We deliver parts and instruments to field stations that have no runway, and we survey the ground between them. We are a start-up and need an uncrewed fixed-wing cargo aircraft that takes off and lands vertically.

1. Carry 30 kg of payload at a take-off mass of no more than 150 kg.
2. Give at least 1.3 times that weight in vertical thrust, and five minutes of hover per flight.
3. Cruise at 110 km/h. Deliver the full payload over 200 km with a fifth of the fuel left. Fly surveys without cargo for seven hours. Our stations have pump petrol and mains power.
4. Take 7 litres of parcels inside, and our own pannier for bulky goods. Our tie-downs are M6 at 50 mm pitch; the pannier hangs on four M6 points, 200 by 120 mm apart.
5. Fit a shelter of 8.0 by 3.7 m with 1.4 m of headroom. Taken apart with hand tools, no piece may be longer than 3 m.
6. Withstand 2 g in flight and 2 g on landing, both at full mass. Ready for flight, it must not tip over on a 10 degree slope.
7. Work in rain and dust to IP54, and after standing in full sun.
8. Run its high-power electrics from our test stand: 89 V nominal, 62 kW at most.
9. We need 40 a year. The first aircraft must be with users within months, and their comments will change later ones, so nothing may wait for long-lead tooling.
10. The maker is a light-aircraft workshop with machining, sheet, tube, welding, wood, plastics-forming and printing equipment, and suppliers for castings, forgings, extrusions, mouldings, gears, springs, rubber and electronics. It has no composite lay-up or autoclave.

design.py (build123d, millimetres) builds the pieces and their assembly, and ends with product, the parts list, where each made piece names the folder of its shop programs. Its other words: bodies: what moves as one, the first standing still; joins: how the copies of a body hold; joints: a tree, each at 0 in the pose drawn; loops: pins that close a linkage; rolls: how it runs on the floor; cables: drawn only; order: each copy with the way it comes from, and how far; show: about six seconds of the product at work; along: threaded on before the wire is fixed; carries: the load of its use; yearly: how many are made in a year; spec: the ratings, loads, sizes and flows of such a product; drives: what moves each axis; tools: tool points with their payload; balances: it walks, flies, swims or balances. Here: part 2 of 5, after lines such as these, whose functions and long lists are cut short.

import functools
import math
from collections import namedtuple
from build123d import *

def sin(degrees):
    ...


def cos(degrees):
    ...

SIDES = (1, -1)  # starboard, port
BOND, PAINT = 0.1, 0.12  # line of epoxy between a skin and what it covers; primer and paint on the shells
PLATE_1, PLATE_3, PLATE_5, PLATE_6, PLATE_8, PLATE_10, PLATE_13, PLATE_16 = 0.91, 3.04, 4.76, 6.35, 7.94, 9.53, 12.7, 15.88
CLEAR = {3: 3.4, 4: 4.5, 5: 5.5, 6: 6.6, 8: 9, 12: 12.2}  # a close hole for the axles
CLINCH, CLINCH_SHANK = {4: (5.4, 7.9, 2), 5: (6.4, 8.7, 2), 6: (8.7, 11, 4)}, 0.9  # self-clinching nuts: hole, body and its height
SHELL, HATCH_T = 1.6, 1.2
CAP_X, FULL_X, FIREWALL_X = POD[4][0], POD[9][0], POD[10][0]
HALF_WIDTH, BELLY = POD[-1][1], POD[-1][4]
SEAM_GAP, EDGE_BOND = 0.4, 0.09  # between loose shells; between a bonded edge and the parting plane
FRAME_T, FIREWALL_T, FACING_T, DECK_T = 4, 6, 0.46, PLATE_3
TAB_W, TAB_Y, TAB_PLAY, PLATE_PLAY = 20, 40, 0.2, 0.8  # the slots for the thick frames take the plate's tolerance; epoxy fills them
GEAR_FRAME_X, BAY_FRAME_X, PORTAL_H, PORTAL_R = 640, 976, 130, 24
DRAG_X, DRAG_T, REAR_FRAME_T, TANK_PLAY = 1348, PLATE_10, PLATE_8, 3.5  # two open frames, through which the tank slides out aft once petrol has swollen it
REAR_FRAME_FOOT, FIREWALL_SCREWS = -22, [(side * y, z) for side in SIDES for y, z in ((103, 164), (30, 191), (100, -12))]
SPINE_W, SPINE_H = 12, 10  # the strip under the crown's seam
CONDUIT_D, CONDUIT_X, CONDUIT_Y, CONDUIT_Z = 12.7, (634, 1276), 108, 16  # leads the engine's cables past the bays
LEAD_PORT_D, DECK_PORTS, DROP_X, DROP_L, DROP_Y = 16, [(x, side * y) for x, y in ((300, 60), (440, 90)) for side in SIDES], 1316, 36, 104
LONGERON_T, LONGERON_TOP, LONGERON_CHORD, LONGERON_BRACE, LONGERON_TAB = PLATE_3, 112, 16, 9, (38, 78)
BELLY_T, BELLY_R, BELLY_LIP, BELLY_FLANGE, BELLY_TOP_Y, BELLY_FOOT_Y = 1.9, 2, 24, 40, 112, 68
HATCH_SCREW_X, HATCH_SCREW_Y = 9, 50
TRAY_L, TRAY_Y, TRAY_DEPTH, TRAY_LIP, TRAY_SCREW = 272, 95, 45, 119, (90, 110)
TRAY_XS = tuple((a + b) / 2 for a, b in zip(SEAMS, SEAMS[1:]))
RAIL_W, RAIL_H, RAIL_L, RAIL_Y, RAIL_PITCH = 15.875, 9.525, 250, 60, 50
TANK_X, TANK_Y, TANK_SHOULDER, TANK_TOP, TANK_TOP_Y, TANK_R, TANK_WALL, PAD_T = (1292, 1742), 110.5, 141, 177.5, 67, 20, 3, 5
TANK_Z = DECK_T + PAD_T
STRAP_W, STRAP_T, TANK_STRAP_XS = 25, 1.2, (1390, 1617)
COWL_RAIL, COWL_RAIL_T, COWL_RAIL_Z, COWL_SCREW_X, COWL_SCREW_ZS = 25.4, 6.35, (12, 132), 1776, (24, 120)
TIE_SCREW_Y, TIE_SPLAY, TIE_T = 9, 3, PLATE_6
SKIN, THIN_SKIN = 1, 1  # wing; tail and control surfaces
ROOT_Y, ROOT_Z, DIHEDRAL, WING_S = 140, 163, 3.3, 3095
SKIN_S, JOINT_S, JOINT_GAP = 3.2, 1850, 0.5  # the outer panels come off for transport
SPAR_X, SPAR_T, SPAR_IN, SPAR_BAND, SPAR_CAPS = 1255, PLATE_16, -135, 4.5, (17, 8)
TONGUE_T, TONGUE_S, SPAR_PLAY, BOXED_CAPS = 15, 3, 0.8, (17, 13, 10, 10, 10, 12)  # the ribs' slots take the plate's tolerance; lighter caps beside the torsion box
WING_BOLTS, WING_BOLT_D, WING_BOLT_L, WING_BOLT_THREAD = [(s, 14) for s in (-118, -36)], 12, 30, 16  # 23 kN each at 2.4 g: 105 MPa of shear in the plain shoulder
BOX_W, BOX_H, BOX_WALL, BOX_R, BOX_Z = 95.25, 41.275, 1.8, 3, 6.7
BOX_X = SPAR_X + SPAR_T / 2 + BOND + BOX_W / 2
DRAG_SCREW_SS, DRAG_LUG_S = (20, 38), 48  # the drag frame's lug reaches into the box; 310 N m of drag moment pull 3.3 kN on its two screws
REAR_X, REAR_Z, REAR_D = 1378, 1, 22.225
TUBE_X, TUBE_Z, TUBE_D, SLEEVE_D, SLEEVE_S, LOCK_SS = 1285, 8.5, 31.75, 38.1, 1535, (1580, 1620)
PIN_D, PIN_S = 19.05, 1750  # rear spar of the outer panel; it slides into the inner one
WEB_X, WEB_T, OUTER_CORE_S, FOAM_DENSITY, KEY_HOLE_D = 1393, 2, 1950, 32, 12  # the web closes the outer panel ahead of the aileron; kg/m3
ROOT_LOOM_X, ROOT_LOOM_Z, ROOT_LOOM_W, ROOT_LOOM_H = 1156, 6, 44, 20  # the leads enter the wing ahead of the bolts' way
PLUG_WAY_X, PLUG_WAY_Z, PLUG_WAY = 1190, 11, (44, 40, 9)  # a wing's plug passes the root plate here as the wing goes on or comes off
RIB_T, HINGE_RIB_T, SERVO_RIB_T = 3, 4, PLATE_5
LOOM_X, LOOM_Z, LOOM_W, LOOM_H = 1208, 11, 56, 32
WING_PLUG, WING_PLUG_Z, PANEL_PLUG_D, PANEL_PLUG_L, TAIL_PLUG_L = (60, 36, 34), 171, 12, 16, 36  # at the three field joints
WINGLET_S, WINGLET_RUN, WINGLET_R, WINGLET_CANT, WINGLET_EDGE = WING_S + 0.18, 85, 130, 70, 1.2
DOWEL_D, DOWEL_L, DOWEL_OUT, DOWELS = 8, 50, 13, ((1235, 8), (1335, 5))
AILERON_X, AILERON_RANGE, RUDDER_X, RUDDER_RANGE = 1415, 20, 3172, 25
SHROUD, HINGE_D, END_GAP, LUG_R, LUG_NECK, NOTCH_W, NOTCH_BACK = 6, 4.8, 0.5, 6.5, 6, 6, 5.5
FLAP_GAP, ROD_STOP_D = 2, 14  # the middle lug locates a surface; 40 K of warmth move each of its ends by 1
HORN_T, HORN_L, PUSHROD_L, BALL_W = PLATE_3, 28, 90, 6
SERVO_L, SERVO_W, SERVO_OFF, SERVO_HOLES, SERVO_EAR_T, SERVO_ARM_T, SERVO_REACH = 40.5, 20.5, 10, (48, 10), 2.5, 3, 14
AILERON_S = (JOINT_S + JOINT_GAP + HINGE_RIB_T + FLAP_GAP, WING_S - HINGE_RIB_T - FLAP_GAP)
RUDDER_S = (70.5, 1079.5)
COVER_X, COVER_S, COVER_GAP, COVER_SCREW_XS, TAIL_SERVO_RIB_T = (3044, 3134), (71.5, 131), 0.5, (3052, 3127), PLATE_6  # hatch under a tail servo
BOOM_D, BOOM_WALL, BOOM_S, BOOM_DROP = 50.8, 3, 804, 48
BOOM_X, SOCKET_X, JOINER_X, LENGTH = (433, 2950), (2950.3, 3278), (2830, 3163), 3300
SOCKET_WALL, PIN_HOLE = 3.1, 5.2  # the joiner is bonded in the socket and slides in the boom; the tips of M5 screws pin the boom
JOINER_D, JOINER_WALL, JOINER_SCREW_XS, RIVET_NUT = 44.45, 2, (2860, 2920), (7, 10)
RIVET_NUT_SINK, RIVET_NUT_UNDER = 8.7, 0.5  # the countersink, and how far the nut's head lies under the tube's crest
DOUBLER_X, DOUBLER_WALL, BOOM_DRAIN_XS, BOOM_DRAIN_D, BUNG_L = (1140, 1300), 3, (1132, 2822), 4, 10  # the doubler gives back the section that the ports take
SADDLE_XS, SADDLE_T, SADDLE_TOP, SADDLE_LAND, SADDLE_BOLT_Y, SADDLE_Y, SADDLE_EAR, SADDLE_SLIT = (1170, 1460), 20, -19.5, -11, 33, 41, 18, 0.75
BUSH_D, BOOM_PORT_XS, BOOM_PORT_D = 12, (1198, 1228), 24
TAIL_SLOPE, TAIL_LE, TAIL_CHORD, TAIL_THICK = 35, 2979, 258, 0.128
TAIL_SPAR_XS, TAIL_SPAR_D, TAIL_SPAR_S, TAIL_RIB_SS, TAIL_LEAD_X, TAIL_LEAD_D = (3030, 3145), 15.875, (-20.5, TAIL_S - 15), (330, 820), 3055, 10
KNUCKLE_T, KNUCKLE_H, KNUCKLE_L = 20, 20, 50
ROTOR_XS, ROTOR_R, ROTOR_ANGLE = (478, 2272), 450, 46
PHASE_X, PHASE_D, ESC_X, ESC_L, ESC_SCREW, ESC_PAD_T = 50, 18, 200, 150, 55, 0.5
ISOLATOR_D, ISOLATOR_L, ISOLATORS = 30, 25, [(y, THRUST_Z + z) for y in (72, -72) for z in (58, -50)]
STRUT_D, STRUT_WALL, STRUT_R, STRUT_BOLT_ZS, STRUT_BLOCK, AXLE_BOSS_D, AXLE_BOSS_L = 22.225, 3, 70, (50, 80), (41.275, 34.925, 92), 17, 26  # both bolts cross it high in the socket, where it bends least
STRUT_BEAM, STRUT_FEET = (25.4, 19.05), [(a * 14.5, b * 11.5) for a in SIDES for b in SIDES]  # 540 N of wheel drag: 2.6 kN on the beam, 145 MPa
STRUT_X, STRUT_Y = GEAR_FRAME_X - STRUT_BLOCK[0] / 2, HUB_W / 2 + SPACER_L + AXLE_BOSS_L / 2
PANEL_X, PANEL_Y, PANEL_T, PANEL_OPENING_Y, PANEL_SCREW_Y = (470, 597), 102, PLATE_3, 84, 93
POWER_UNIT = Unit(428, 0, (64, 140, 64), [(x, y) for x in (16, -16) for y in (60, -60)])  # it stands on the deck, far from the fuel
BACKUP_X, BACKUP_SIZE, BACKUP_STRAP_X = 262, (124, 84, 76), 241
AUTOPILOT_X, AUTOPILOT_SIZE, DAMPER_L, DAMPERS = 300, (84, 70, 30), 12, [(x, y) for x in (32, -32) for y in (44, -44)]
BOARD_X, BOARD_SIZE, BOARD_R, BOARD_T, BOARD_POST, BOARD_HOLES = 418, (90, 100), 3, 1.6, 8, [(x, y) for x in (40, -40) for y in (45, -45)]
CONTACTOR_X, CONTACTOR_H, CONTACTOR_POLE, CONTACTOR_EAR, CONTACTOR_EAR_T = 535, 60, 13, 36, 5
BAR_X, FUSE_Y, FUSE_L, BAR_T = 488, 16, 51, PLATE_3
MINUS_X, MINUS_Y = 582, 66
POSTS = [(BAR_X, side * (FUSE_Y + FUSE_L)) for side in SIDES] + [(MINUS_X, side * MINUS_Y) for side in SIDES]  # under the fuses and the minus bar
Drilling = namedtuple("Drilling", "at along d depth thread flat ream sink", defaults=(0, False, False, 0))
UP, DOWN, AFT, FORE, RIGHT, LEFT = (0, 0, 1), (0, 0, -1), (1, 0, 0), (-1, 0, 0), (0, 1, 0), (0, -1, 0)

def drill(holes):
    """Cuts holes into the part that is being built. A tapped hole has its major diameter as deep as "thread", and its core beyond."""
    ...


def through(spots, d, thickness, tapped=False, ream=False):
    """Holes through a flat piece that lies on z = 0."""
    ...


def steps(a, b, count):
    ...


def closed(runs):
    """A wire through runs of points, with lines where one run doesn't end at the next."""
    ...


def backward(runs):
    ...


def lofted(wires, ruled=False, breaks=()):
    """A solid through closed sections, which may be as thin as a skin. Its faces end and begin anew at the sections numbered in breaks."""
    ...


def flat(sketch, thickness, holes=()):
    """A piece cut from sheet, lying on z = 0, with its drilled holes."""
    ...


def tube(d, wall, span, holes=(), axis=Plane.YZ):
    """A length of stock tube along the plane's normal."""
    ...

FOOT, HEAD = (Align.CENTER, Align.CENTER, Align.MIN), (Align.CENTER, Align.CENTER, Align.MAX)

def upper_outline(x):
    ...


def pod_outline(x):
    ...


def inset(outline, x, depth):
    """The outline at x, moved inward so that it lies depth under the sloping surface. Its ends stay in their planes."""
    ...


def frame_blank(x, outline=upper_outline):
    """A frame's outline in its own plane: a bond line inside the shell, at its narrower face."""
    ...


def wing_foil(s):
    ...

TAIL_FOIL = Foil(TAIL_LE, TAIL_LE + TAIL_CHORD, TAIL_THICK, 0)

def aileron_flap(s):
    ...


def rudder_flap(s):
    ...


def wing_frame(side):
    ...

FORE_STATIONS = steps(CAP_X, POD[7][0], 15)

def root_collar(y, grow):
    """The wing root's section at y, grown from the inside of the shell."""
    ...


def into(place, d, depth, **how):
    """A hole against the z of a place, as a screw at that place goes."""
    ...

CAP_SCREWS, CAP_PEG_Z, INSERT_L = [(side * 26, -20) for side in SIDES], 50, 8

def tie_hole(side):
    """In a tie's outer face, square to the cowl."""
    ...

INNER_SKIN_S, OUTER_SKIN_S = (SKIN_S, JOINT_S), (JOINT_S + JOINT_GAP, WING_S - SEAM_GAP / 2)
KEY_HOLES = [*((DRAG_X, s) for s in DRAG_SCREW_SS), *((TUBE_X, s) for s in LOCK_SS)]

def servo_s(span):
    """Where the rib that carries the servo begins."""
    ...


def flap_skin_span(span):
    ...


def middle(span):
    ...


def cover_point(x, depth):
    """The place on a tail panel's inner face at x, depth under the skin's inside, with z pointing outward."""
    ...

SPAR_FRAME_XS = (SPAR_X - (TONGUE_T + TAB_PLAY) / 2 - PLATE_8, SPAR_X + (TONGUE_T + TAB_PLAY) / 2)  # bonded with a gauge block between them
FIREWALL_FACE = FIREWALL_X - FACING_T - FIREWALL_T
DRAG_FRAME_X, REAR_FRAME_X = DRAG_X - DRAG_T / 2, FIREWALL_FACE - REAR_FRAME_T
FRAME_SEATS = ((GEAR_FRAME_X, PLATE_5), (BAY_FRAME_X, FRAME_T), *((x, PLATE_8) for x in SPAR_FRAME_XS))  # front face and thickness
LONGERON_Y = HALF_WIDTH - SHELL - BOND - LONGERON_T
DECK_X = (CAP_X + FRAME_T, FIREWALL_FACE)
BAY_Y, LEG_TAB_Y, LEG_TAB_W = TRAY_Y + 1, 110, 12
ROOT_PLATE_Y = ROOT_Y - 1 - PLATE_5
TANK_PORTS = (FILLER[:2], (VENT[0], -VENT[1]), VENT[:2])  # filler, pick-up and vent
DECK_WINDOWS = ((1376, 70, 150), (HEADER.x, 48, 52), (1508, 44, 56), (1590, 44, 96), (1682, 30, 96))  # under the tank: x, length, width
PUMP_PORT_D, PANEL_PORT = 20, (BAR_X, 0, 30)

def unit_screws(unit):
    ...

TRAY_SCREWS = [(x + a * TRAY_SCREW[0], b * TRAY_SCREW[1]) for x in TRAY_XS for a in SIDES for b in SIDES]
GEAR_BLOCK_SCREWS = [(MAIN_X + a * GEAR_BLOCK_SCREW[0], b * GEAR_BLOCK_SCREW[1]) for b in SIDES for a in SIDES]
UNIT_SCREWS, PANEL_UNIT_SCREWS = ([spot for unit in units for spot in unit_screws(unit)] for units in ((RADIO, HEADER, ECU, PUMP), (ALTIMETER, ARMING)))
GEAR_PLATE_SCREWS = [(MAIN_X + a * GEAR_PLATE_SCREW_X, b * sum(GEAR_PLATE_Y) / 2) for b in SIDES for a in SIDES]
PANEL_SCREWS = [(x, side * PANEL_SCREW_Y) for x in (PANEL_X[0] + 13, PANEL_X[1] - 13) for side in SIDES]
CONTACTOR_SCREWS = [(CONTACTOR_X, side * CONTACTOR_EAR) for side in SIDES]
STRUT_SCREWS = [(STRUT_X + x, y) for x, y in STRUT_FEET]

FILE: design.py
DECK_HOLES = [
    *through(UNIT_SCREWS, CLINCH[4][0], DECK_T),
    *through([(AUTOPILOT_X + x, y) for x, y in DAMPERS] + [(BOARD_X + x, y) for x, y in BOARD_HOLES], 3, DECK_T, tapped=True),
    *through(TRAY_SCREWS + PANEL_SCREWS, CLINCH[5][0], DECK_T)]
PANEL_HOLES = [*through(PANEL_UNIT_SCREWS, CLINCH[4][0], PANEL_T), *through(CONTACTOR_SCREWS, CLINCH[5][0], PANEL_T)]


def slot_width(thickness):
    return thickness + (PLATE_PLAY if thickness >= PLATE_8 else TAB_PLAY)


def make_deck():
    """The floor at the lower chine: frames stand on it, equipment hangs under it, and the two bays and the power panel open through it."""
    stations = [DECK_X[0], *FORE_STATIONS[1:]]
    edge = [(x, inset(upper_outline, x, SHELL + BOND)[-1][-1][0]) for x in stations]
    full = HALF_WIDTH - SHELL - BOND
    edge[-1] = (stations[-1], full)
    side = [edge, [edge[-1], (DECK_X[1], full)]]
    with BuildSketch() as plan:
        add(Face(closed(side + backward([[(x, -y) for x, y in run] for run in side]))))
        with Locations((CAP_X + FRAME_T, 0), (FIREWALL_FACE, 0)):
            Rectangle(2 * FRAME_T, TAB_W)
        with Locations([(x, 0) for x in TRAY_XS]):
            RectangleRounded(TRAY_L, 2 * BAY_Y, 4, mode=Mode.SUBTRACT)
        for x, thickness in FRAME_SEATS:
            y, width = (TAB_Y, TAB_W) if x == GEAR_FRAME_X else (LEG_TAB_Y, LEG_TAB_W)
            with Locations((x + thickness / 2, y), (x + thickness / 2, -y)):
                Rectangle(slot_width(thickness), width + TAB_PLAY, mode=Mode.SUBTRACT)
        with Locations([(x, s * full) for x in TANK_STRAP_XS for s in SIDES]):
            Rectangle(STRAP_W + 2, 2 * (full - TANK_Y), mode=Mode.SUBTRACT)
        with Locations([(DROP_X, s * full) for s in SIDES]):
            RectangleRounded(DROP_L, 2 * (full - DROP_Y), 4, mode=Mode.SUBTRACT)
        with Locations([(FIREWALL_FACE, s * full) for s in SIDES]):
            Rectangle(2 * (REAR_FRAME_T + BOND), 2 * (full - TANK_Y - TANK_PLAY + BOND), mode=Mode.SUBTRACT)
        with Locations([(BACKUP_STRAP_X, s * (BACKUP_SIZE[1] / 2 + 2)) for s in SIDES]):
            SlotOverall(STRAP_W + 5, 4, mode=Mode.SUBTRACT)
        with Locations((STRUT_X, 0)):
            Circle(STRUT_D / 2 + 0.5, mode=Mode.SUBTRACT)
        with Locations(TANK_PORTS):
            Circle(PUMP_PORT_D / 2 + 4, mode=Mode.SUBTRACT)
        with Locations((sum(PANEL_X) / 2, 0)):
            RectangleRounded(PANEL_X[1] - PANEL_X[0], 2 * PANEL_OPENING_Y, 4, mode=Mode.SUBTRACT)
        with Locations([(PANEL_X[1], side * MINUS_Y) for side in SIDES]):
            RectangleRounded(40, 2 * (PANEL_OPENING_Y - MINUS_Y), 4, mode=Mode.SUBTRACT)
        for x, length, width in DECK_WINDOWS:
            with Locations((x, 0)):
                RectangleRounded(length, width, 12, mode=Mode.SUBTRACT)
        for spots, d in ((DECK_PORTS, LEAD_PORT_D), (unit_screws(POWER_UNIT), CLEAR[4]), (STRUT_SCREWS, CLEAR[5])):
            with Locations(spots):
                Circle(d / 2, mode=Mode.SUBTRACT)
        with Locations(GEAR_BLOCK_SCREWS + GEAR_PLATE_SCREWS):
            Circle(CLEAR[6] / 2, mode=Mode.SUBTRACT)
    return flat(plan.sketch, DECK_T, DECK_HOLES)


def make_power_panel():
    """Carries the contactor and the fuses. It lowers out of the fore bay on its leads, and opens the way to the power unit and the backup battery."""
    with BuildSketch() as plan:
        with Locations((sum(PANEL_X) / 2, 0)):
            RectangleRounded(PANEL_X[1] - PANEL_X[0], 2 * PANEL_Y, 6)
        cut_round(*PANEL_PORT)
        with Locations(POSTS):
            Circle(CLEAR[6] / 2, mode=Mode.SUBTRACT)
        with Locations(PANEL_SCREWS):
            Circle(CLEAR[5] / 2, mode=Mode.SUBTRACT)
    return flat(plan.sketch, PANEL_T, PANEL_HOLES)


def make_longeron():
    """A truss along each flank, on the frames' tabs. It carries the bays, the main gear and the engine to the spar frames."""
    edge = LONGERON_CHORD - LONGERON_BRACE / 2
    levels = (DECK_T + edge, LONGERON_TOP - edge)
    bays = ((GEAR_FRAME_X + 42, BAY_FRAME_X - 8, 4), (BAY_FRAME_X + 12, SPAR_FRAME_XS[0] - 8, 2), (DRAG_X + 14, REAR_FRAME_X - 10, 4))
    with BuildSketch() as outline:
        with Locations((GEAR_FRAME_X - 12, DECK_T)):
            Rectangle(FIREWALL_FACE + FIREWALL_T - TAB_PLAY - GEAR_FRAME_X + 12, LONGERON_TOP - DECK_T, align=(Align.MIN, Align.MIN))
        with Locations((GEAR_FRAME_X + PLATE_5 + STRUT_BEAM[0] / 2, STRUT_BOLT_ZS[1])):
            Rectangle(STRUT_BEAM[0] + TAB_PLAY, STRUT_BEAM[1] + TAB_PLAY, mode=Mode.SUBTRACT)
        for x, thickness in (*FRAME_SEATS, (DRAG_FRAME_X, DRAG_T), (REAR_FRAME_X, REAR_FRAME_T)):
            with Locations((x + thickness / 2, sum(LONGERON_TAB) / 2)):
                Rectangle(slot_width(thickness), LONGERON_TAB[1] - LONGERON_TAB[0] + TAB_PLAY, mode=Mode.SUBTRACT)
        for start, end, count in bays:
            nodes = [(x, levels[(k + 1) % 2]) for k, x in enumerate([start, *steps(start, end, count), end])]
            for corners in zip(nodes, nodes[1:], nodes[2:]):
                with BuildSketch(mode=Mode.SUBTRACT) as window:
                    Polygon(*corners[::1 if corners[1][1] < corners[0][1] else -1], align=None)
                    offset(amount=-LONGERON_BRACE / 2, kind=Kind.INTERSECTION)
                    fillet(window.vertices(), 5)
    return flat(outline.sketch, LONGERON_T)


def cut_longeron_seats():
    """Cuts a frame's flanks back for the longerons, and leaves a tab on each."""
    for low, high in ((DECK_T - 1, LONGERON_TAB[0]), (LONGERON_TAB[1], LONGERON_TOP + TAB_PLAY)):
        with Locations([(side * HALF_WIDTH, (low + high) / 2) for side in SIDES]):
            Rectangle(2 * (HALF_WIDTH - LONGERON_Y), high - low, mode=Mode.SUBTRACT)


def cut_conduit_holes():
    for side in SIDES:
        cut_round(side * CONDUIT_Y, CONDUIT_Z, CONDUIT_D + TAB_PLAY)


def cut_tank_way():
    add(tank_section(TANK_PLAY), mode=Mode.SUBTRACT)
    with Locations((0, -BOND)):
        Rectangle(2 * (TANK_Y + TANK_PLAY), TANK_SHOULDER / 2, align=(Align.CENTER, Align.MIN), mode=Mode.SUBTRACT)


def add_tabs(y, width):
    with Locations((y, DECK_T / 2 + 0.5), (-y, DECK_T / 2 + 0.5)):
        Rectangle(width, DECK_T + 1)


def portal(height, round_):
    """The opening of a frame over a bay."""
    with BuildSketch() as opening:
        RectangleRounded(2 * BAY_Y, 2 * height, round_)
    return opening.sketch


def make_nose_frame():
    with BuildSketch() as outline:
        add(frame_blank(CAP_X + SEAM_GAP / 2, pod_outline))
        with Locations((0, DECK_T / 2)):
            Rectangle(TAB_W + TAB_PLAY, DECK_T + TAB_PLAY, mode=Mode.SUBTRACT)
        with Locations((0, 24)):
            SlotOverall(64, 26, mode=Mode.SUBTRACT)
        with Locations((0, -56)):
            RectangleRounded(16, 24, 1, mode=Mode.SUBTRACT)
        with Locations((0, CAP_PEG_Z)):
            Circle(3.15, mode=Mode.SUBTRACT)
        with Locations(CAP_SCREWS):
            Circle(CLEAR[4] / 2, mode=Mode.SUBTRACT)
    return flat(outline.sketch, FRAME_T)


def make_gear_frame():
    with BuildSketch() as outline:
        add(frame_blank(GEAR_FRAME_X))
        add_tabs(TAB_Y, TAB_W)
        cut_longeron_seats()
        cut_conduit_holes()
        with Locations((68, 72), (-68, 72)):
            RectangleRounded(80, 104, 16, mode=Mode.SUBTRACT)
        with Locations((0, 148)):
            SlotOverall(76, 30, mode=Mode.SUBTRACT)
        with Locations([(0, z) for z in STRUT_BOLT_ZS]):
            Circle(CLEAR[8] / 2, mode=Mode.SUBTRACT)
    return flat(outline.sketch, PLATE_5)


def make_bay_frame():
    with BuildSketch() as outline:
        add(frame_blank(BAY_FRAME_X))
        add_tabs(LEG_TAB_Y, LEG_TAB_W)
        cut_longeron_seats()
        cut_conduit_holes()
        add(portal(145, PORTAL_R), mode=Mode.SUBTRACT)
        with Locations((0, WING_PLUG_Z)):
            SlotOverall(90, 26, mode=Mode.SUBTRACT)
    return flat(outline.sketch, FRAME_T)


def wing_point(side, x, s, z):
    return (wing_frame(side) * Pos(x, side * s, z)).position


WING_BOLT_SPOTS = [tuple(wing_point(side, 0, s, z))[1:] for side in SIDES for s, z in WING_BOLTS]
SPAR_FRAME_HOLES = through(WING_BOLT_SPOTS, WING_BOLT_D, PLATE_8, ream=True)


def add_wing_seat(x):
    """A frame's blank under the wing: as wide as the pod, with ears that reach into the wing roots as they are at x."""
    top, bottom = (ROOT_Z + wing_foil(0).height(x, face) - face * 1.2 for face in (1, -1))
    with Locations((0, DECK_T)):
        Rectangle(2 * (HALF_WIDTH - SHELL - BOND), top - DECK_T, align=(Align.CENTER, Align.MIN))
    with Locations((0, bottom)):
        Rectangle(2 * ROOT_PLATE_Y, top - bottom, align=(Align.CENTER, Align.MIN))


def make_spar_frame():
    """A portal whose top bar carries the wing's bending across the pod. One stands on each side of the spars' tongues."""
    with BuildSketch() as outline:
        add_wing_seat(SPAR_FRAME_XS[0])
        add_tabs(LEG_TAB_Y, LEG_TAB_W)
        cut_longeron_seats()
        cut_conduit_holes()
        add(portal(PORTAL_H, PORTAL_R), mode=Mode.SUBTRACT)
    return flat(outline.sketch, PLATE_8, SPAR_FRAME_HOLES)


DRAG_LUG_Z = (BOX_Z - BOX_H / 2 + BOX_WALL + 0.02, BOX_Z + BOX_H / 2 - BOX_WALL - 0.25)
DRAG_FRAME_HOLES = [Drilling((*tuple(wing_point(side, 0, s, DRAG_LUG_Z[0]))[1:], DRAG_T / 2), (-side * sin(DIHEDRAL), cos(DIHEDRAL), 0), 5, 16, 12.5) for side in SIDES for s in DRAG_SCREW_SS]


def make_drag_frame():
    """An arch over the tank. Its lugs reach into the torsion boxes, and take the wings' drag and the booms' pitching moment."""
    low, high = DRAG_LUG_Z
    lug = [(-10, low), (DRAG_LUG_S - 2, low), (DRAG_LUG_S, low + 2), (DRAG_LUG_S, high - 2), (DRAG_LUG_S - 2, high), (-10, high)]
    with BuildSketch() as outline:
        add(frame_blank(DRAG_X))
        add_wing_seat(DRAG_FRAME_X + DRAG_T)
        for side in SIDES:
            Polygon(*(tuple(wing_point(side, 0, s, z))[1:] for s, z in lug[::side]), align=None)
        cut_longeron_seats()
        cut_tank_way()
    return flat(outline.sketch, DRAG_T, DRAG_FRAME_HOLES)


REAR_FRAME_HOLES = through(FIREWALL_SCREWS, 5, REAR_FRAME_T, tapped=True)


def make_rear_frame():
    """The firewall screws to it, and comes off with the engine to let the tank out."""
    with BuildSketch() as outline:
        add(frame_blank(REAR_FRAME_X, pod_outline))
        with Locations((0, REAR_FRAME_FOOT)):
            Rectangle(2 * HALF_WIDTH, BELLY, align=(Align.CENTER, Align.MAX), mode=Mode.SUBTRACT)
        cut_longeron_seats()
        cut_tank_way()
    return flat(outline.sketch, REAR_FRAME_T, REAR_FRAME_HOLES)


SPINES = {"nose": (DECK_X[0], GEAR_FRAME_X), "fore": (GEAR_FRAME_X + PLATE_5, BAY_FRAME_X), "bay": (BAY_FRAME_X + FRAME_T, SPAR_FRAME_XS[0]), "aft": (DRAG_FRAME_X + DRAG_T, REAR_FRAME_X)}


def spine(name):
    """A strip between two frames, on which both halves are bonded along the crown."""
    def crown(x):
        (_, top), (y, z) = inset(upper_outline, x, SHELL + BOND)[0][:2]
        return top - (top - z) * (SPINE_W / 2 / y) ** 2

    start, end = SPINES[name]
    top = [(x, crown(x)) for x in steps(start, end, 1 if start > FULL_X else 24)]
    with BuildSketch() as outline:
        add(Face(closed([[(x, z - SPINE_H) for x, z in top], top[::-1]])))
        if name == "bay":  # it rises into the wing root
            with BuildSketch():
                add(Pos(0, ROOT_Z) * Face(closed(backward(root_collar(SPINE_W / 2, -BOND)))))
                with Locations((end, top[-1][1] - SPINE_H / 2)):
                    Rectangle(end - start, SPINE_H * 3, align=(Align.MAX, Align.MIN), mode=Mode.INTERSECT)
    return flat(outline.sketch, SPINE_W)


def make_nose_spine():
    return spine("nose")


def make_fore_spine():
    return spine("fore")


def make_bay_spine():
    return spine("bay")


def make_aft_spine():
    return spine("aft")


Tube = namedtuple("Tube", "d wall span holes", defaults=((),))
CONDUIT = Tube(CONDUIT_D, 0.9, CONDUIT_X)


def make_conduit():
    return tube(*CONDUIT)


def spar_edges(s):
    """Bottom and top of the main spar."""
    ends = [[wing_foil(end).height(SPAR_X, face) - face * SPAR_BAND for face in (-1, 1)] for end in (0, JOINT_S)]
    return [a + (b - a) * max(s, 0) / JOINT_S for a, b in zip(*ends)]


def root_port(lining=0.0):
    """The leads' slot in a root plate, open behind into the way for their plug."""
    with BuildSketch() as port:
        with Locations((ROOT_LOOM_X, ROOT_LOOM_Z)):
            SlotOverall(ROOT_LOOM_W - 2 * lining, ROOT_LOOM_H - 2 * lining)
        with Locations((PLUG_WAY_X, PLUG_WAY_Z)):
            RectangleRounded(PLUG_WAY[0] - 2 * lining, PLUG_WAY[1] - 2 * lining, PLUG_WAY[2] - lining)
    return port.sketch


def make_root_plate():
    """Closes the fuselage's wing root."""
    low, high = spar_edges(0)
    with BuildSketch() as outline:
        add(Face(closed(root_collar(ROOT_PLATE_Y + PLATE_5, -BOND))))
        with Locations((SPAR_X, (low + high) / 2 - 0.2)):
            Rectangle(TONGUE_T + 0.6, high - low + 1, mode=Mode.SUBTRACT)
        with Locations((DRAG_X, sum(DRAG_LUG_Z) / 2 + 1)):
            Rectangle(slot_width(DRAG_T), BOX_H + 1, mode=Mode.SUBTRACT)
        add(root_port(), mode=Mode.SUBTRACT)
        for start, end in ((1278, 1334), (1364, 1424), (1434, 1490)):
            cut_window(wing_foil(0), start, end, 8)
    return flat(outline.sketch, PLATE_5)


FIREWALL_PORTS, FIREWALL_PORT_D = [(side * 32, -36) for side in SIDES], 22


def firewall_outline():
    with BuildSketch() as outline:
        add(frame_blank(FIREWALL_FACE, pod_outline))
        with Locations((0, DECK_T + BOND)):
            Rectangle(TAB_W + TAB_PLAY, 0.75 * FIREWALL_T, align=(Align.CENTER, Align.MAX), mode=Mode.SUBTRACT)
        with Locations(ISOLATORS):
            Circle(CLEAR[8] / 2, mode=Mode.SUBTRACT)
        with Locations(RAIL_SCREWS + FIREWALL_SCREWS):
            Circle(CLEAR[5] / 2, mode=Mode.SUBTRACT)
        with Locations(FIREWALL_PORTS):
            Circle(FIREWALL_PORT_D / 2, mode=Mode.SUBTRACT)
    return outline.sketch


def make_firewall():
    with BuildSketch() as outline:
        add(firewall_outline())
        with Locations([(side * HALF_WIDTH, (DECK_T + LONGERON_TOP) / 2) for side in SIDES]):
            Rectangle(2 * (HALF_WIDTH - LONGERON_Y + TAB_PLAY), LONGERON_TOP - DECK_T + 2 * TAB_PLAY, mode=Mode.SUBTRACT)
    return flat(outline.sketch, FIREWALL_T)


def make_firewall_facing():
    return flat(firewall_outline(), FACING_T)


COWL_RAIL_HALF = (COWL_RAIL_Z[1] - COWL_RAIL_Z[0]) / 2
COWL_RAIL_HOLES = [
    *(Drilling((0, 15, z), AFT, 5, 11, 8) for z in (30, -30)),
    *(Drilling((COWL_SCREW_X - FIREWALL_X, 0, z - sum(COWL_RAIL_Z) / 2), RIGHT, 4, 11, 8) for z in COWL_SCREW_ZS)]
RAIL_SCREWS = [(side * (HALF_WIDTH - SHELL - 15), sum(COWL_RAIL_Z) / 2 + z) for side in SIDES for z in (30, -30)]


def make_cowl_rail():
    with BuildPart() as rail:
        with BuildSketch():
            Polygon((0, 0), (COWL_RAIL, 0), (COWL_RAIL, COWL_RAIL_T), (COWL_RAIL_T, COWL_RAIL_T), (COWL_RAIL_T, COWL_RAIL), (0, COWL_RAIL), align=None)
        extrude(amount=COWL_RAIL_HALF, both=True)
        drill(COWL_RAIL_HOLES)
    return rail.part


TIE_HOLES = [into(Pos(0, 0, TIE_T) * tie_hole(side) * Pos(0, 0, 0.5), 4, 12, thread=9.5) for side in SIDES]


def make_cowl_tie():
    """Joins the cowl halves under the engine, and along the crown, where the scoop's air presses them apart."""
    with BuildSketch() as outline:
        Circle(15)
    return flat(outline.sketch, TIE_T, TIE_HOLES)


def bent_section(points, thickness, radius):
    """A bent sheet's section, from its centre line."""
    with BuildSketch() as sheet:
        with BuildLine():
            FilletPolyline(*points, radius=radius + thickness / 2)
        trace(line_width=thickness)
    return sheet.sketch


BELLY_FRAME_H = BELLY - HATCH_T
BELLY_WEB = [(BELLY_TOP_Y, -12), (BELLY_FOOT_Y, -BELLY_FRAME_H + 10)]
BELLY_FRAME_HOLES = [Drilling((BELLY_FLANGE / 2 + a * HATCH_SCREW_X, b * HATCH_SCREW_Y, -BELLY_FRAME_H), UP, CLINCH[4][0], 6) for a in SIDES for b in SIDES]
BELLY_WINDOW = (104, 40, -47)  # width, height, middle


def belly_channel(window):
    """A channel bonded under the deck; the hatches screw to its lower flange."""
    t = BELLY_T / 2
    with BuildPart() as frame:
        extrude(Plane.XZ * bent_section([(BELLY_LIP, -t), (t, -t), (t, t - BELLY_FRAME_H), (BELLY_FLANGE, t - BELLY_FRAME_H)], BELLY_T, BELLY_R), BELLY_TOP_Y, both=True)
        with BuildSketch(Plane.YZ.offset(-1)):
            half = [(BELLY_TOP_Y, 1), *BELLY_WEB, (BELLY_FOOT_Y, -BELLY - 1)]
            Polygon(*half[::-1], *((-y, z) for y, z in half), align=None)
            if window:
                with Locations((0, BELLY_WINDOW[2])):
                    RectangleRounded(*BELLY_WINDOW[:2], 12, mode=Mode.SUBTRACT)
        extrude(amount=BELLY_FLANGE + 2, mode=Mode.INTERSECT)
        drill(BELLY_FRAME_HOLES)
    return frame.part


def make_belly_frame():
    return belly_channel(window=True)


def make_belly_bulkhead():
    """Shuts the fuel bay off from the cargo and the batteries."""
    return belly_channel(window=False)


TRAY_FLOOR = BELLY_T - TRAY_DEPTH
RAIL_SCREW_XS, HARD_POINT_XS = (RAIL_PITCH * 1.5, -RAIL_PITCH * 1.5), (2 * RAIL_PITCH, -2 * RAIL_PITCH)


def tray_cutouts(stretch=0.0):
    with BuildSketch() as cut:
        with Locations([(a * TRAY_SCREW[0], b * (TRAY_SCREW[1] + stretch)) for a in SIDES for b in SIDES]):
            Circle(CLEAR[5] / 2)
        with Locations([(x, side * RAIL_Y) for x in RAIL_SCREW_XS for side in SIDES]):
            Circle(CLEAR[5] / 2)
        with Locations([(x, side * RAIL_Y) for x in HARD_POINT_XS for side in SIDES]):
            Circle(CLEAR[6] / 2)
    return cut.sketch


TRAY_WINDOW = (STRAP_W + 7, 24, -31)  # the strap passes the floor's edge here: length, width of the cut centred on the tray's side, top


def make_bay_tray():
    """Carries the batteries or the cargo, and drops out through the hatch with its load."""
    t = BELLY_T / 2
    half = [(TRAY_LIP, -t), (TRAY_Y - t, -t), (TRAY_Y - t, t - TRAY_DEPTH)]
    with BuildPart() as tray:
        extrude(Plane.YZ * bent_section(half + [(-y, z) for y, z in half[::-1]], BELLY_T, BELLY_R), TRAY_L / 2, both=True)
        extrude(tray_cutouts(), TRAY_DEPTH + 1, both=True, mode=Mode.SUBTRACT)
        with Locations([(0, side * TRAY_Y, -TRAY_DEPTH - 1) for side in SIDES]):
            Box(TRAY_WINDOW[0], TRAY_WINDOW[1], TRAY_DEPTH + 1 + TRAY_WINDOW[2], align=FOOT, mode=Mode.SUBTRACT)
    return tray.part


CARGO_RAIL_HOLES = [*through([(k * RAIL_PITCH, 0) for k in range(-2, 3)], 6, RAIL_H, tapped=True), *through([(x, 0) for x in RAIL_SCREW_XS], 5, RAIL_H, tapped=True)]


def make_cargo_rail():
    """M6 tie-down points at 50 pitch. The slim pod holds 10 litres; a bulkier load hangs in a pannier from the rails' end holes, in place of the hatch."""
    with BuildPart() as rail:
        Box(RAIL_L, RAIL_W, RAIL_H, align=FOOT)
        drill(CARGO_RAIL_HOLES)
    return rail.part


def tank_section(grow=0.0):
    corners = [(TANK_Y, TANK_Z), (TANK_Y, TANK_SHOULDER), (TANK_TOP_Y, TANK_TOP)]
    with BuildSketch() as outline:
        Polygon(*corners, *((-y, z) for y, z in corners[::-1]), align=None)
        fillet(outline.vertices(), TANK_R + 2)
        if grow:
            offset(amount=grow)
    return outline.sketch


def tank_body(depth):
    with BuildPart() as body:
        extrude(Plane.YZ.offset(TANK_X[0] + depth) * tank_section(-depth), TANK_X[1] - TANK_X[0] - 2 * depth)
        fillet(body.faces().filter_by(Axis.X).edges(), TANK_R - depth)
    return body.part


TANK_HOLES = [Drilling((x, y, TANK_Z), UP, PUMP_PORT_D - 4, TANK_WALL + 6) for x, y in TANK_PORTS]


def make_tank():
    """14.8 litres: five hours of cruise at 3 litres an hour."""
    with BuildPart() as tank:
        add(tank_body(0))
        add(tank_body(TANK_WALL), mode=Mode.SUBTRACT)
        drill(TANK_HOLES)
    return tank.part


TANK_PAD_XS = (1325, 1552, 1712)


def make_tank_pad():
    with BuildSketch() as pad:
        RectangleRounded(18, 170, 4)
    return flat(pad.sketch, PAD_T)


def make_plus_bar():
    with BuildSketch() as outline:
        with Locations((BAR_X, 0)):
            RectangleRounded(26, 2 * FUSE_Y + 24, 5)
        with Locations(((BAR_X + CONTACTOR_X - CONTACTOR_POLE) / 2 + 5, 0)):
            RectangleRounded(CONTACTOR_X - CONTACTOR_POLE - BAR_X + 10, 34, 5)
        with Locations((CONTACTOR_X - CONTACTOR_POLE, 0)):
            Circle(CLEAR[8] / 2, mode=Mode.SUBTRACT)
    return flat(outline.sketch, BAR_T, PLUS_BAR_HOLES)


FUSE_SCREWS = [(BAR_X, side * FUSE_Y) for side in SIDES]
BAR_NUTS = [*FUSE_SCREWS, (BAR_X, 0)]
PLUS_BAR_HOLES = through(BAR_NUTS, CLINCH[6][0], BAR_T)


def make_minus_bar():
    with BuildSketch() as outline:
        RectangleRounded(26, 2 * MINUS_Y + 24, 5)
        with GridLocations(0, 2 * MINUS_Y, 1, 2):
            Circle(CLEAR[6] / 2, mode=Mode.SUBTRACT)
    return flat(outline.sketch, BAR_T)


def make_distribution_board():
    """Fuses the two servo supplies, makes a 5 V rail from each, and fans the servo signals out."""
    with BuildSketch() as outline:
        RectangleRounded(*BOARD_SIZE, BOARD_R)
        with Locations(BOARD_HOLES):
            Circle(1.6, mode=Mode.SUBTRACT)
    return flat(outline.sketch, BOARD_T)


# ======================================================================================== wing structure

INNER_RIBS = {  # station and thickness
    "root": (SKIN_S + 1, PLATE_5), "inner": (390, RIB_T), "inner boom": (BOOM_S - SADDLE_BOLT_Y - PLATE_13 / 2, PLATE_13), "outer boom": (BOOM_S + SADDLE_BOLT_Y - PLATE_13 / 2, PLATE_13),
    "middle": (1190, RIB_T), "sleeve": (SLEEVE_S + 2, PLATE_5), "joint": (JOINT_S - PLATE_6 - 0.5, PLATE_6)}
OUTER_RIBS = {
    "panel": (OUTER_SKIN_S[0], HINGE_RIB_T), "servo": (servo_s(AILERON_S), SERVO_RIB_T), "bay": (2180, RIB_T),
    "hinge": (middle(AILERON_S) - HINGE_RIB_T / 2, HINGE_RIB_T), "end bay": (2790, RIB_T), "tip": (WING_S - HINGE_RIB_T, HINGE_RIB_T)}
SPAR_END = JOINT_S - 0.5
BOX_S = (INNER_RIBS["root"][0], sum(INNER_RIBS["outer boom"]))
SPAR_HOLES = through(WING_BOLTS, WING_BOLT_D, SPAR_T, ream=True)
SPAR_SLOTS = [(a, b) for start, end, count in ((70, 380, 3), (400, 755, 3), (853, 1183, 3), (1200, 1530, 3), (1550, 1836, 3)) for a, b in zip(steps(start, end, count), steps(start, end, count)[1:])]


def spar_profile():
    with BuildSketch() as outline:
        Polygon(*((s, spar_edges(s)[0]) for s in (SPAR_IN, 0, SPAR_END)), *((s, spar_edges(s)[1]) for s in (SPAR_END, 0, SPAR_IN)), align=None)
        chamfer(outline.vertices().group_by(Axis.X)[0], 4)
    return outline.sketch


def spar_slots():
    with BuildSketch() as slots:
        for k, (start, end) in enumerate(SPAR_SLOTS):
            low, high = spar_edges(end)
            cap = BOXED_CAPS[k] if k < len(BOXED_CAPS) else SPAR_CAPS[0] + (SPAR_CAPS[1] - SPAR_CAPS[0]) * min(start / SLEEVE_S, 1)
            with Locations(((start + end) / 2, (low + high) / 2)):
                SlotOverall(end - start - 14, round(high - low - 2 * cap))
    return slots.sketch

def make_main_spar():
    """Its tongue is ground to slide between the spar frames; slots leave caps that taper with the bending moment."""
    step = (SPAR_T - TONGUE_T) / 2
    with BuildPart() as spar:
        extrude(spar_profile(), SPAR_T, dir=UP)
        extrude(spar_slots(), SPAR_T, dir=UP, mode=Mode.SUBTRACT)
        with Locations((TONGUE_S, 0, 0), (TONGUE_S, 0, SPAR_T - step)):
            Box(-2 * SPAR_IN, 120, step, align=(Align.MAX, Align.CENTER, Align.MIN), mode=Mode.SUBTRACT)
        drill(SPAR_HOLES)
    return spar.part


def box_holes(hand):
    return [Drilling((DRAG_X - BOX_X, hand * s, -BOX_H / 2), UP, PIN_HOLE, 6) for s in DRAG_SCREW_SS]


def torsion_box(hand):
    with BuildPart() as box:
        with BuildSketch(Plane.XZ.offset(-hand * BOX_S[0])):
            RectangleRounded(BOX_W, BOX_H, BOX_R)
            RectangleRounded(BOX_W - 2 * BOX_WALL, BOX_H - 2 * BOX_WALL, BOX_R - BOX_WALL, mode=Mode.SUBTRACT)
        extrude(amount=-hand * (BOX_S[1] - BOX_S[0]))
        drill(box_holes(hand))
    return box.part


def make_right_torsion_box():
    return torsion_box(1)


def make_left_torsion_box():
    return torsion_box(-1)


def cut_round(x, z, d):
    with Locations((x, z)):
        Circle(d / 2, mode=Mode.SUBTRACT)


def window_slot(foil, start, end, band):
    """A lightening slot that keeps a band along both skins."""
    low, high = max(foil.height(x, -1) for x in (start + 6, end - 6)) + band, min(foil.height(x, 1) for x in (start + 6, end - 6)) - band
    with BuildSketch() as slot:
        with Locations(((start + end) / 2, (low + high) / 2)):
            SlotOverall(end - start, round(high - low))
    return slot.sketch


def cut_window(foil, start, end, band):
    add(window_slot(foil, start, end, band), mode=Mode.SUBTRACT)


REAR_WINDOW, NOSE_WINDOW = (1400, 1444), (30, 1258)  # in the inner ribs; in the outer ones, from behind the leading edge


def inner_rib_holes(name):
    if "boom" not in name:
        return []
    return [Drilling((x, SADDLE_LAND, PLATE_13 / 2), RIGHT, 6, 18, 14) for x in SADDLE_XS]


def inner_rib(name):
    s, thickness = INNER_RIBS[name]
    foil = wing_foil(s + thickness)
    low, high = spar_edges(s)
    with BuildSketch() as outline:
        add(foil.blank())
        with Locations((SPAR_X, (low + high) / 2)):
            Rectangle(SPAR_T + SPAR_PLAY, high - low + TAB_PLAY, mode=Mode.SUBTRACT)
        if s < BOX_S[1]:
            with Locations((BOX_X - BOX_R, BOX_Z)):
                RectangleRounded(BOX_W + 2 * BOX_R + SPAR_PLAY, BOX_H + TAB_PLAY, BOX_R, mode=Mode.SUBTRACT)
        else:
            cut_window(foil, 1314 if s > SLEEVE_S else 1276, 1356, 8)
        if s >= REAR_SPAR.span[0]:
            cut_round(REAR_X, REAR_Z, REAR_D + TAB_PLAY)
        if name == "joint":  # it holds the aileron's socket, and keeps the hinge rod in
            cut_round(LOOM_X, LOOM_Z, PANEL_PLUG_D + TAB_PLAY)
        elif name == "root":
            with Locations((ROOT_LOOM_X, ROOT_LOOM_Z)):
                SlotOverall(ROOT_LOOM_W, ROOT_LOOM_H, mode=Mode.SUBTRACT)
            for start, end in ((1186, 1238), (1368, 1428), (1438, 1494)):
                cut_window(foil, start, end, 7)
        else:
            with Locations((LOOM_X + 2, LOOM_Z)):
                SlotOverall(LOOM_W - 4, LOOM_H if s < BOOM_S else LOOM_H - 6, mode=Mode.SUBTRACT)
            cut_window(foil, *REAR_WINDOW, 7)
        if s > SLEEVE_S:
            cut_round(TUBE_X, TUBE_Z, SLEEVE_D + TAB_PLAY)
        if "boom" in name:
            with Locations([(x, SADDLE_LAND) for x in SADDLE_XS]):
                Rectangle(BUSH_D + 4, 12, align=(Align.CENTER, Align.MAX), mode=Mode.SUBTRACT)
    return flat(outline.sketch, thickness, inner_rib_holes(name))


def hinge_hole(x, thickness):
    return through([(x, 0)], HINGE_D + 0.1, thickness, ream=True)


def servo_screws(hinge):
    return [(hinge - PUSHROD_L + SERVO_OFF + a * SERVO_HOLES[0] / 2, b * SERVO_HOLES[1] / 2) for a in SIDES for b in SIDES]


def cut_to_shroud(foil, hinge, lug):
    """Ends a rib ahead of the control surface's nose; with lug, a neck and an eye reach back to the hinge."""
    with Locations((hinge - foil.height(hinge, 1) - SKIN - 2, 0)):
        Rectangle(200, 80, align=(Align.MIN, Align.CENTER), mode=Mode.SUBTRACT)
    if lug:
        with Locations((hinge, 0)):
            Rectangle(foil.height(hinge, 1) + SKIN + 3, LUG_NECK, align=(Align.MAX, Align.CENTER))
            Circle(LUG_R)


def cut_servo_seat(hinge):
    with Locations((hinge - PUSHROD_L + SERVO_OFF, 0)):
        Rectangle(SERVO_L + 0.4, SERVO_W + 0.4, mode=Mode.SUBTRACT)


def outer_rib_holes(name):
    if name == "servo":
        return through(servo_screws(AILERON_X), 3, SERVO_RIB_T, tapped=True)
    return hinge_hole(AILERON_X, HINGE_RIB_T) if name in ("panel", "hinge", "tip") else []


def outer_rib(name):
    s, thickness = OUTER_RIBS[name]
    foil = wing_foil(s + thickness)
    with BuildSketch() as outline:
        add(foil.blank())
        if name == "hinge":
            cut_to_shroud(foil, AILERON_X, lug=True)
        elif name not in ("panel", "tip"):
            with Locations((WEB_X - WEB_T / 2 - BOND, 0)):
                Rectangle(200, 80, align=(Align.MIN, Align.CENTER), mode=Mode.SUBTRACT)
        cut_round(TUBE_X, TUBE_Z, TUBE_D + TAB_PLAY)
        cut_round(REAR_X, REAR_Z, PIN_D + TAB_PLAY)
        if name == "tip":
            for x, z in DOWELS:
                cut_round(x, z, DOWEL_D + TAB_PLAY)
        elif name == "panel":  # with the panel off, the servo comes out through this window
            cut_round(LOOM_X, LOOM_Z, PANEL_PLUG_D + TAB_PLAY)
            with Locations((AILERON_X - PUSHROD_L + SERVO_OFF, 0)):
                RectangleRounded(58, SERVO_W + 2, 3, mode=Mode.SUBTRACT)
        else:
            cut_window(foil, foil.le + NOSE_WINDOW[0], NOSE_WINDOW[1], 7)
            cut_servo_seat(AILERON_X) if name == "servo" else cut_window(foil, 1310, 1360, 7)
    return flat(outline.sketch, thickness, outer_rib_holes(name))


def make_root_rib():
    return inner_rib("root")


def make_inner_rib():
    return inner_rib("inner")


def make_inner_boom_rib():
    return inner_rib("inner boom")


def make_outer_boom_rib():
    return inner_rib("outer boom")


def make_middle_rib():
    return inner_rib("middle")


def make_sleeve_rib():
    return inner_rib("sleeve")


def make_joint_rib():
    return inner_rib("joint")


def make_panel_rib():
    return outer_rib("panel")


def make_servo_rib():
    return outer_rib("servo")


def make_bay_rib():
    return outer_rib("bay")


def make_hinge_rib():
    return outer_rib("hinge")


def make_end_bay_rib():
    return outer_rib("end bay")


def make_tip_rib():
    return outer_rib("tip")


SPANWISE = Plane(origin=(0, 0, 0), x_dir=UP, z_dir=RIGHT)
REAR_SPAR = Tube(REAR_D, 1.4, (INNER_RIBS["inner boom"][0], SPAR_END))
SLEEVE = Tube(SLEEVE_D, 3, (SLEEVE_S, SPAR_END), [Drilling((0, s, -SLEEVE_D / 2), UP, CLEAR[5], 7) for s in LOCK_SS])
OUTER_SPAR = Tube(TUBE_D, 2, (SLEEVE_S, WING_S - 0.5), [Drilling((0, s, -TUBE_D / 2), UP, RIVET_NUT[0], 7, sink=RIVET_NUT_SINK) for s in LOCK_SS])
OUTER_REAR_SPAR = Tube(PIN_D, 1.2, (PIN_S, WING_S - 0.5))
TAIL_SPAR = Tube(TAIL_SPAR_D, 1, TAIL_SPAR_S)


def make_rear_spar():
    return tube(*REAR_SPAR, axis=SPANWISE)


def make_spar_sleeve():
    return tube(*SLEEVE, axis=SPANWISE)


def make_outer_spar():
    return tube(*OUTER_SPAR, axis=SPANWISE)


def make_outer_rear_spar():
    return tube(*OUTER_REAR_SPAR, axis=SPANWISE)


def make_tail_spar():
    return tube(*TAIL_SPAR, axis=SPANWISE)


def shroud_web(after, before):
    """Closes the outer panel between two ribs, ahead of the aileron."""
    stations = steps(sum(OUTER_RIBS[after]), OUTER_RIBS[before][0], 2)
    low, high = ([(s, wing_foil(s).height(WEB_X + WEB_T / 2, face) - face * BOND / 2) for s in stations] for face in (-1, 1))
    with BuildSketch() as outline:
        Polygon(*low, *high[::-1], align=None)
    return flat(outline.sketch, WEB_T)


def make_inner_shroud_web():
    return shroud_web("panel", "hinge")


def make_outer_shroud_web():
    return shroud_web("hinge", "tip")


# The foam is poured once a panel is closed, while its jig still holds the skins. Waxed mandrels leave the ducts and key holes; it runs from bay to bay through the ribs' windows.

def standing(sketch, s):
    """A rib's outline, stood up at that station."""
    return Plane.XZ.offset(-s) * sketch


def add_foam(span, crossed):
    """Fills the section between two stations, but for the ribs in crossed: (station, thickness, window)."""
    add(lofted([standing(wing_foil(s).blank(), s).outer_wire() for s in span]))
    for s, thickness, window in crossed:
        with BuildSketch() as rib:
            with Locations((REAR_X, 0)):
                Rectangle(600, 120)
            add(window_slot(wing_foil(s + thickness), *window, 8), mode=Mode.SUBTRACT)
        extrude(standing(rib.sketch, s), thickness, dir=RIGHT, mode=Mode.SUBTRACT)


def cut_spar_room():
    extrude(Plane.YZ.offset(SPAR_X) * offset(spar_profile(), BOND, kind=Kind.INTERSECTION, mode=Mode.PRIVATE), SPAR_T / 2 + 2 * BOND, both=True, mode=Mode.SUBTRACT)


def cut_tube_rooms(*tubes):
    drill([Drilling((x, start, z), RIGHT, d + TAB_PLAY, WING_S) for x, z, d, start in tubes])


def key_holes(spots):
    return [Drilling((x, s, -40), UP, KEY_HOLE_D, 40) for x, s in spots]


@functools.cache
def make_right_root_core():
    span, (s, thickness) = (sum(INNER_RIBS["root"]), INNER_RIBS["inner boom"][0]), INNER_RIBS["inner"]
    ducts = ((span[0] - 1, ROOT_LOOM_X, ROOT_LOOM_Z, ROOT_LOOM_W + 2), (s - 20, LOOM_X, LOOM_Z, LOOM_W), (span[1] + 1, LOOM_X, LOOM_Z, LOOM_W))
    with BuildPart() as core:
        add_foam(span, [(s, thickness, (REAR_WINDOW[0] + 2, REAR_WINDOW[1] - 2))])
        cut_spar_room()
        with Locations((BOX_X - 1, 0, BOX_Z)):
            Box(BOX_W + 2 + TAB_PLAY, 2 * BOX_S[1], BOX_H + TAB_PLAY, mode=Mode.SUBTRACT)
        for station, x, z, width in ducts:
            with BuildSketch(Plane.XZ.offset(-station)):
                with Locations((x, z)):
                    SlotOverall(width, ROOT_LOOM_H + 2)
        loft(ruled=True, mode=Mode.SUBTRACT)
        drill(key_holes(KEY_HOLES[:2]))
    return core.part


@functools.cache
def make_right_middle_core():
    with BuildPart() as core:
        add_foam((BOX_S[1], INNER_RIBS["joint"][0]), [(*INNER_RIBS[name], (REAR_WINDOW[0] + 2, REAR_WINDOW[1] - 2)) for name in ("middle", "sleeve")])
        cut_spar_room()
        cut_tube_rooms((REAR_X, REAR_Z, REAR_D, 0), (TUBE_X, TUBE_Z, SLEEVE_D, SLEEVE_S - 1), (LOOM_X, LOOM_Z, PANEL_PLUG_D + 2, 0))
        drill(key_holes(KEY_HOLES[2:]))
    return core.part


@functools.cache
def make_right_outer_core():
    """It leaves the servo's bay free."""
    crossed = [(s, thickness, (wing_foil(s).le + NOSE_WINDOW[0] + 3, NOSE_WINDOW[1] - 3)) for s, thickness in (OUTER_RIBS[name] for name in ("bay", "hinge", "end bay"))]
    with BuildPart() as core:
        add_foam((OUTER_CORE_S, OUTER_RIBS["tip"][0]), crossed)
        split(bisect_by=Plane.YZ.offset(WEB_X - WEB_T / 2 - BOND), keep=Keep.BOTTOM)
        cut_tube_rooms((TUBE_X, TUBE_Z, TUBE_D, 0), (REAR_X, REAR_Z, PIN_D, 0), *((x, z, DOWEL_D, WINGLET_S - DOWEL_OUT - 1) for x, z in DOWELS))
    return core.part


def make_left_root_core():
    return mirror(make_right_root_core(), Plane.XZ)


def make_left_middle_core():
    return mirror(make_right_middle_core(), Plane.XZ)


def make_left_outer_core():
    return mirror(make_right_outer_core(), Plane.XZ)


# ======================================================================================== control surfaces and tail

AILERON_ROD_S = (SPAR_END + 0.15, WING_S)  # shut in between the joint rib and the winglet
RUDDER_ROD_S = (-19, RUDDER_S[1] + FLAP_GAP + HINGE_RIB_T - 0.2)  # shut in between a screw in the tail socket and the rod stop


def hinge_rod(span):
    with BuildPart() as rod:
        with BuildSketch(SPANWISE.offset(span[0])):
            Circle(HINGE_D / 2)
        extrude(amount=span[1] - span[0])
    return rod.part


def make_aileron_rod():
    return hinge_rod(AILERON_ROD_S)


def make_ruddervator_rod():
    return hinge_rod(RUDDER_ROD_S)


def make_rod_stop():
    return disc(ROD_STOP_D, RIB_T)


def flap_rib_stations(span):
    """At both ends, and on both sides of the middle hinge."""
    start, end = flap_skin_span(span)
    return (start, middle(span) - NOTCH_W / 2 - RIB_T + END_GAP, middle(span) + NOTCH_W / 2 - END_GAP, end - RIB_T)


def flap_rib(flap):
    with BuildSketch() as outline:
        add(flap.blank())
    return flat(outline.sketch, RIB_T, hinge_hole(flap.hinge, RIB_T))


def make_aileron_root_rib():
    return flap_rib(aileron_flap(flap_rib_stations(AILERON_S)[0] + RIB_T))


def make_aileron_middle_rib():
    return flap_rib(aileron_flap(flap_rib_stations(AILERON_S)[2] + RIB_T))


def make_aileron_tip_rib():
    return flap_rib(aileron_flap(AILERON_S[1]))


def make_ruddervator_rib():
    return flap_rib(rudder_flap(0))


def ball_tap(hinge):
    return through([(hinge, -HORN_L)], 3, HORN_T, tapped=True)


# The rod clears the horn, and bears only in the laminate ribs.
AILERON_HORN_HOLES, RUDDER_HORN_HOLES = (through([(x, 0)], HINGE_D + 1, HORN_T) + ball_tap(x) for x in (AILERON_X, RUDDER_X))


def horn(flap, holes):
    """The root end plate of a control surface, with its lever hanging under the hinge."""
    with BuildSketch() as outline:
        add(flap.blank(THIN_SKIN))
        Polygon((flap.hinge - 4.5, -HORN_L), (flap.hinge + 4.5, -HORN_L), (flap.hinge + 18, 0), (flap.hinge - 4.5, 0), align=None)
        with Locations((flap.hinge, -HORN_L)):
            Circle(5)
    return flat(outline.sketch, HORN_T, holes)


def make_aileron_horn():
    return horn(aileron_flap(AILERON_S[0]), AILERON_HORN_HOLES)


def make_ruddervator_horn():
    return horn(rudder_flap(0), RUDDER_HORN_HOLES)


TAIL_RIBS = {
    "end": ((RUDDER_S[0] - FLAP_GAP - HINGE_RIB_T, RUDDER_S[1] + FLAP_GAP), HINGE_RIB_T), "servo": ((servo_s(RUDDER_S),), TAIL_SERVO_RIB_T),
    "bay": (TAIL_RIB_SS, RIB_T), "hinge": ((middle(RUDDER_S) - HINGE_RIB_T / 2,), HINGE_RIB_T)}


def tail_rib_holes(name):
    if name == "servo":
        edge = [Pos(0, 0, TAIL_SERVO_RIB_T / 2) * Rot(-90, 0, 0) * cover_point(x, BOND) for x in COVER_SCREW_XS]
        return [*through(servo_screws(RUDDER_X), 3, TAIL_SERVO_RIB_T, tapped=True), *(into(place, 3, 9, thread=6.5) for place in edge)]
    return [] if name == "bay" else hinge_hole(RUDDER_X, HINGE_RIB_T)


def tail_rib(name):
    with BuildSketch() as outline:
        add(TAIL_FOIL.blank())
        if name != "end":
            cut_to_shroud(TAIL_FOIL, RUDDER_X, lug=name == "hinge")
        for x in TAIL_SPAR_XS:
            cut_round(x, 0, TAIL_SPAR_D + TAB_PLAY)
        if name == "servo":  # its seat is open toward the hatch
            with Locations((0, 0), (0, -SERVO_W / 2)):
                cut_servo_seat(RUDDER_X)
        else:
            cut_window(TAIL_FOIL, 3046, 3128, 5)
    return flat(outline.sketch, TAIL_RIBS[name][1], tail_rib_holes(name))


def make_tail_end_rib():
    return tail_rib("end")


def make_tail_servo_rib():
    return tail_rib("servo")


def make_tail_bay_rib():
    return tail_rib("bay")


def make_tail_hinge_rib():
    return tail_rib("hinge")


KNUCKLE_HOLES = [Drilling((side * KNUCKLE_L * cos(TAIL_SLOPE), -KNUCKLE_L * sin(TAIL_SLOPE), KNUCKLE_T / 2), (-side * cos(TAIL_SLOPE), sin(TAIL_SLOPE), 0), 16, KNUCKLE_L - 14) for side in SIDES]


def knuckle_outline():
    with BuildSketch() as outline:
        for side in SIDES:
            end, h = Vector(side * cos(TAIL_SLOPE), -sin(TAIL_SLOPE)) * KNUCKLE_L, Vector(side * sin(TAIL_SLOPE), cos(TAIL_SLOPE)) * KNUCKLE_H / 2
            ridge = Vector(0, KNUCKLE_H / 2 / cos(TAIL_SLOPE))
            Polygon(*(tuple(p)[:2] for p in (-ridge, end - h, end + h, ridge)[::side]), align=None)
        fillet(outline.vertices().filter_by_position(Axis.X, -1, 1), 5)
    return outline.sketch


def make_apex_knuckle():
    """Joins the spars of the two tail panels."""
    return flat(knuckle_outline(), KNUCKLE_T, KNUCKLE_HOLES)


# ======================================================================================== booms

def rotor_sign(x):
    """The way from a motor toward the wing."""
    return 1 if x == ROTOR_XS[0] else -1


ESC_XS = [x + rotor_sign(x) * ESC_X for x in ROTOR_XS]
BOOM = Tube(BOOM_D, BOOM_WALL, BOOM_X, [
    *(Drilling((x, 0, -BOOM_D / 2), UP, PIN_HOLE, 7) for x in (*ROTOR_XS, *SADDLE_XS)),
    *(Drilling((x + a * ESC_SCREW, 0, -BOOM_D / 2), UP, CLEAR[4], 6) for x in ESC_XS for a in SIDES),
    *(Drilling((x, 0, -BOOM_D / 2), UP, CLEAR[5], 6) for x in JOINER_SCREW_XS),
    *(Drilling((x, 0, -BOOM_D / 2), UP, BOOM_DRAIN_D, 6) for x in BOOM_DRAIN_XS),
    *(Drilling((x, 0, BOOM_D / 2), DOWN, BOOM_PORT_D, 14) for x in BOOM_PORT_XS),
    *(Drilling((x + rotor_sign(x) * PHASE_X, BOOM_D / 2, 0), LEFT, PHASE_D, BOOM_D + 4) for x in ROTOR_XS)])
DOUBLER = Tube(JOINER_D, DOUBLER_WALL, DOUBLER_X, [Drilling((SADDLE_XS[0], 0, -JOINER_D / 2), UP, PIN_HOLE, 7), *(Drilling((x, 0, JOINER_D / 2), DOWN, BOOM_PORT_D, 15) for x in BOOM_PORT_XS)])
# Socket and joiner lie in the port tail's frame: +y runs up the panel.
ROD_SCREW_TAP = Drilling((RUDDER_X, -BOOM_D / 2, 0), RIGHT, 6, 9, 6)
SOCKET = Tube(BOOM_D, SOCKET_WALL, SOCKET_X, [
    *(Drilling((x, BOOM_D / 2, 0), LEFT, 16, 12) for x in TAIL_SPAR_XS), Drilling((TAIL_LEAD_X, BOOM_D / 2, 0), LEFT, TAIL_LEAD_D, 9), Drilling((RUDDER_X, BOOM_D / 2, 0), LEFT, CLEAR[5], 7), ROD_SCREW_TAP])
JOINER = Tube(JOINER_D, JOINER_WALL, JOINER_X, [
    *(Drilling((x, JOINER_D / 2, 0), LEFT, 16, JOINER_D + 4) for x in TAIL_SPAR_XS), Drilling((TAIL_LEAD_X, JOINER_D / 2, 0), LEFT, TAIL_LEAD_D, 8),
    *(Drilling((x, -JOINER_D / 2 * sin(TAIL_SLOPE), side * JOINER_D / 2 * cos(TAIL_SLOPE)), (0, sin(TAIL_SLOPE), -side * cos(TAIL_SLOPE)), RIVET_NUT[0], 7, sink=RIVET_NUT_SINK)
      for x in JOINER_SCREW_XS for side in SIDES)])


def make_boom():
    return tube(*BOOM)


def make_boom_doubler():
    return tube(*DOUBLER)


def make_tail_socket():
    return tube(*SOCKET)


def make_tail_joiner():
    return tube(*JOINER)


BOOM_CAP_L, BOOM_CAP_PLUG, BOOM_CAP_ROUND = LENGTH - SOCKET_X[1], 14, 16
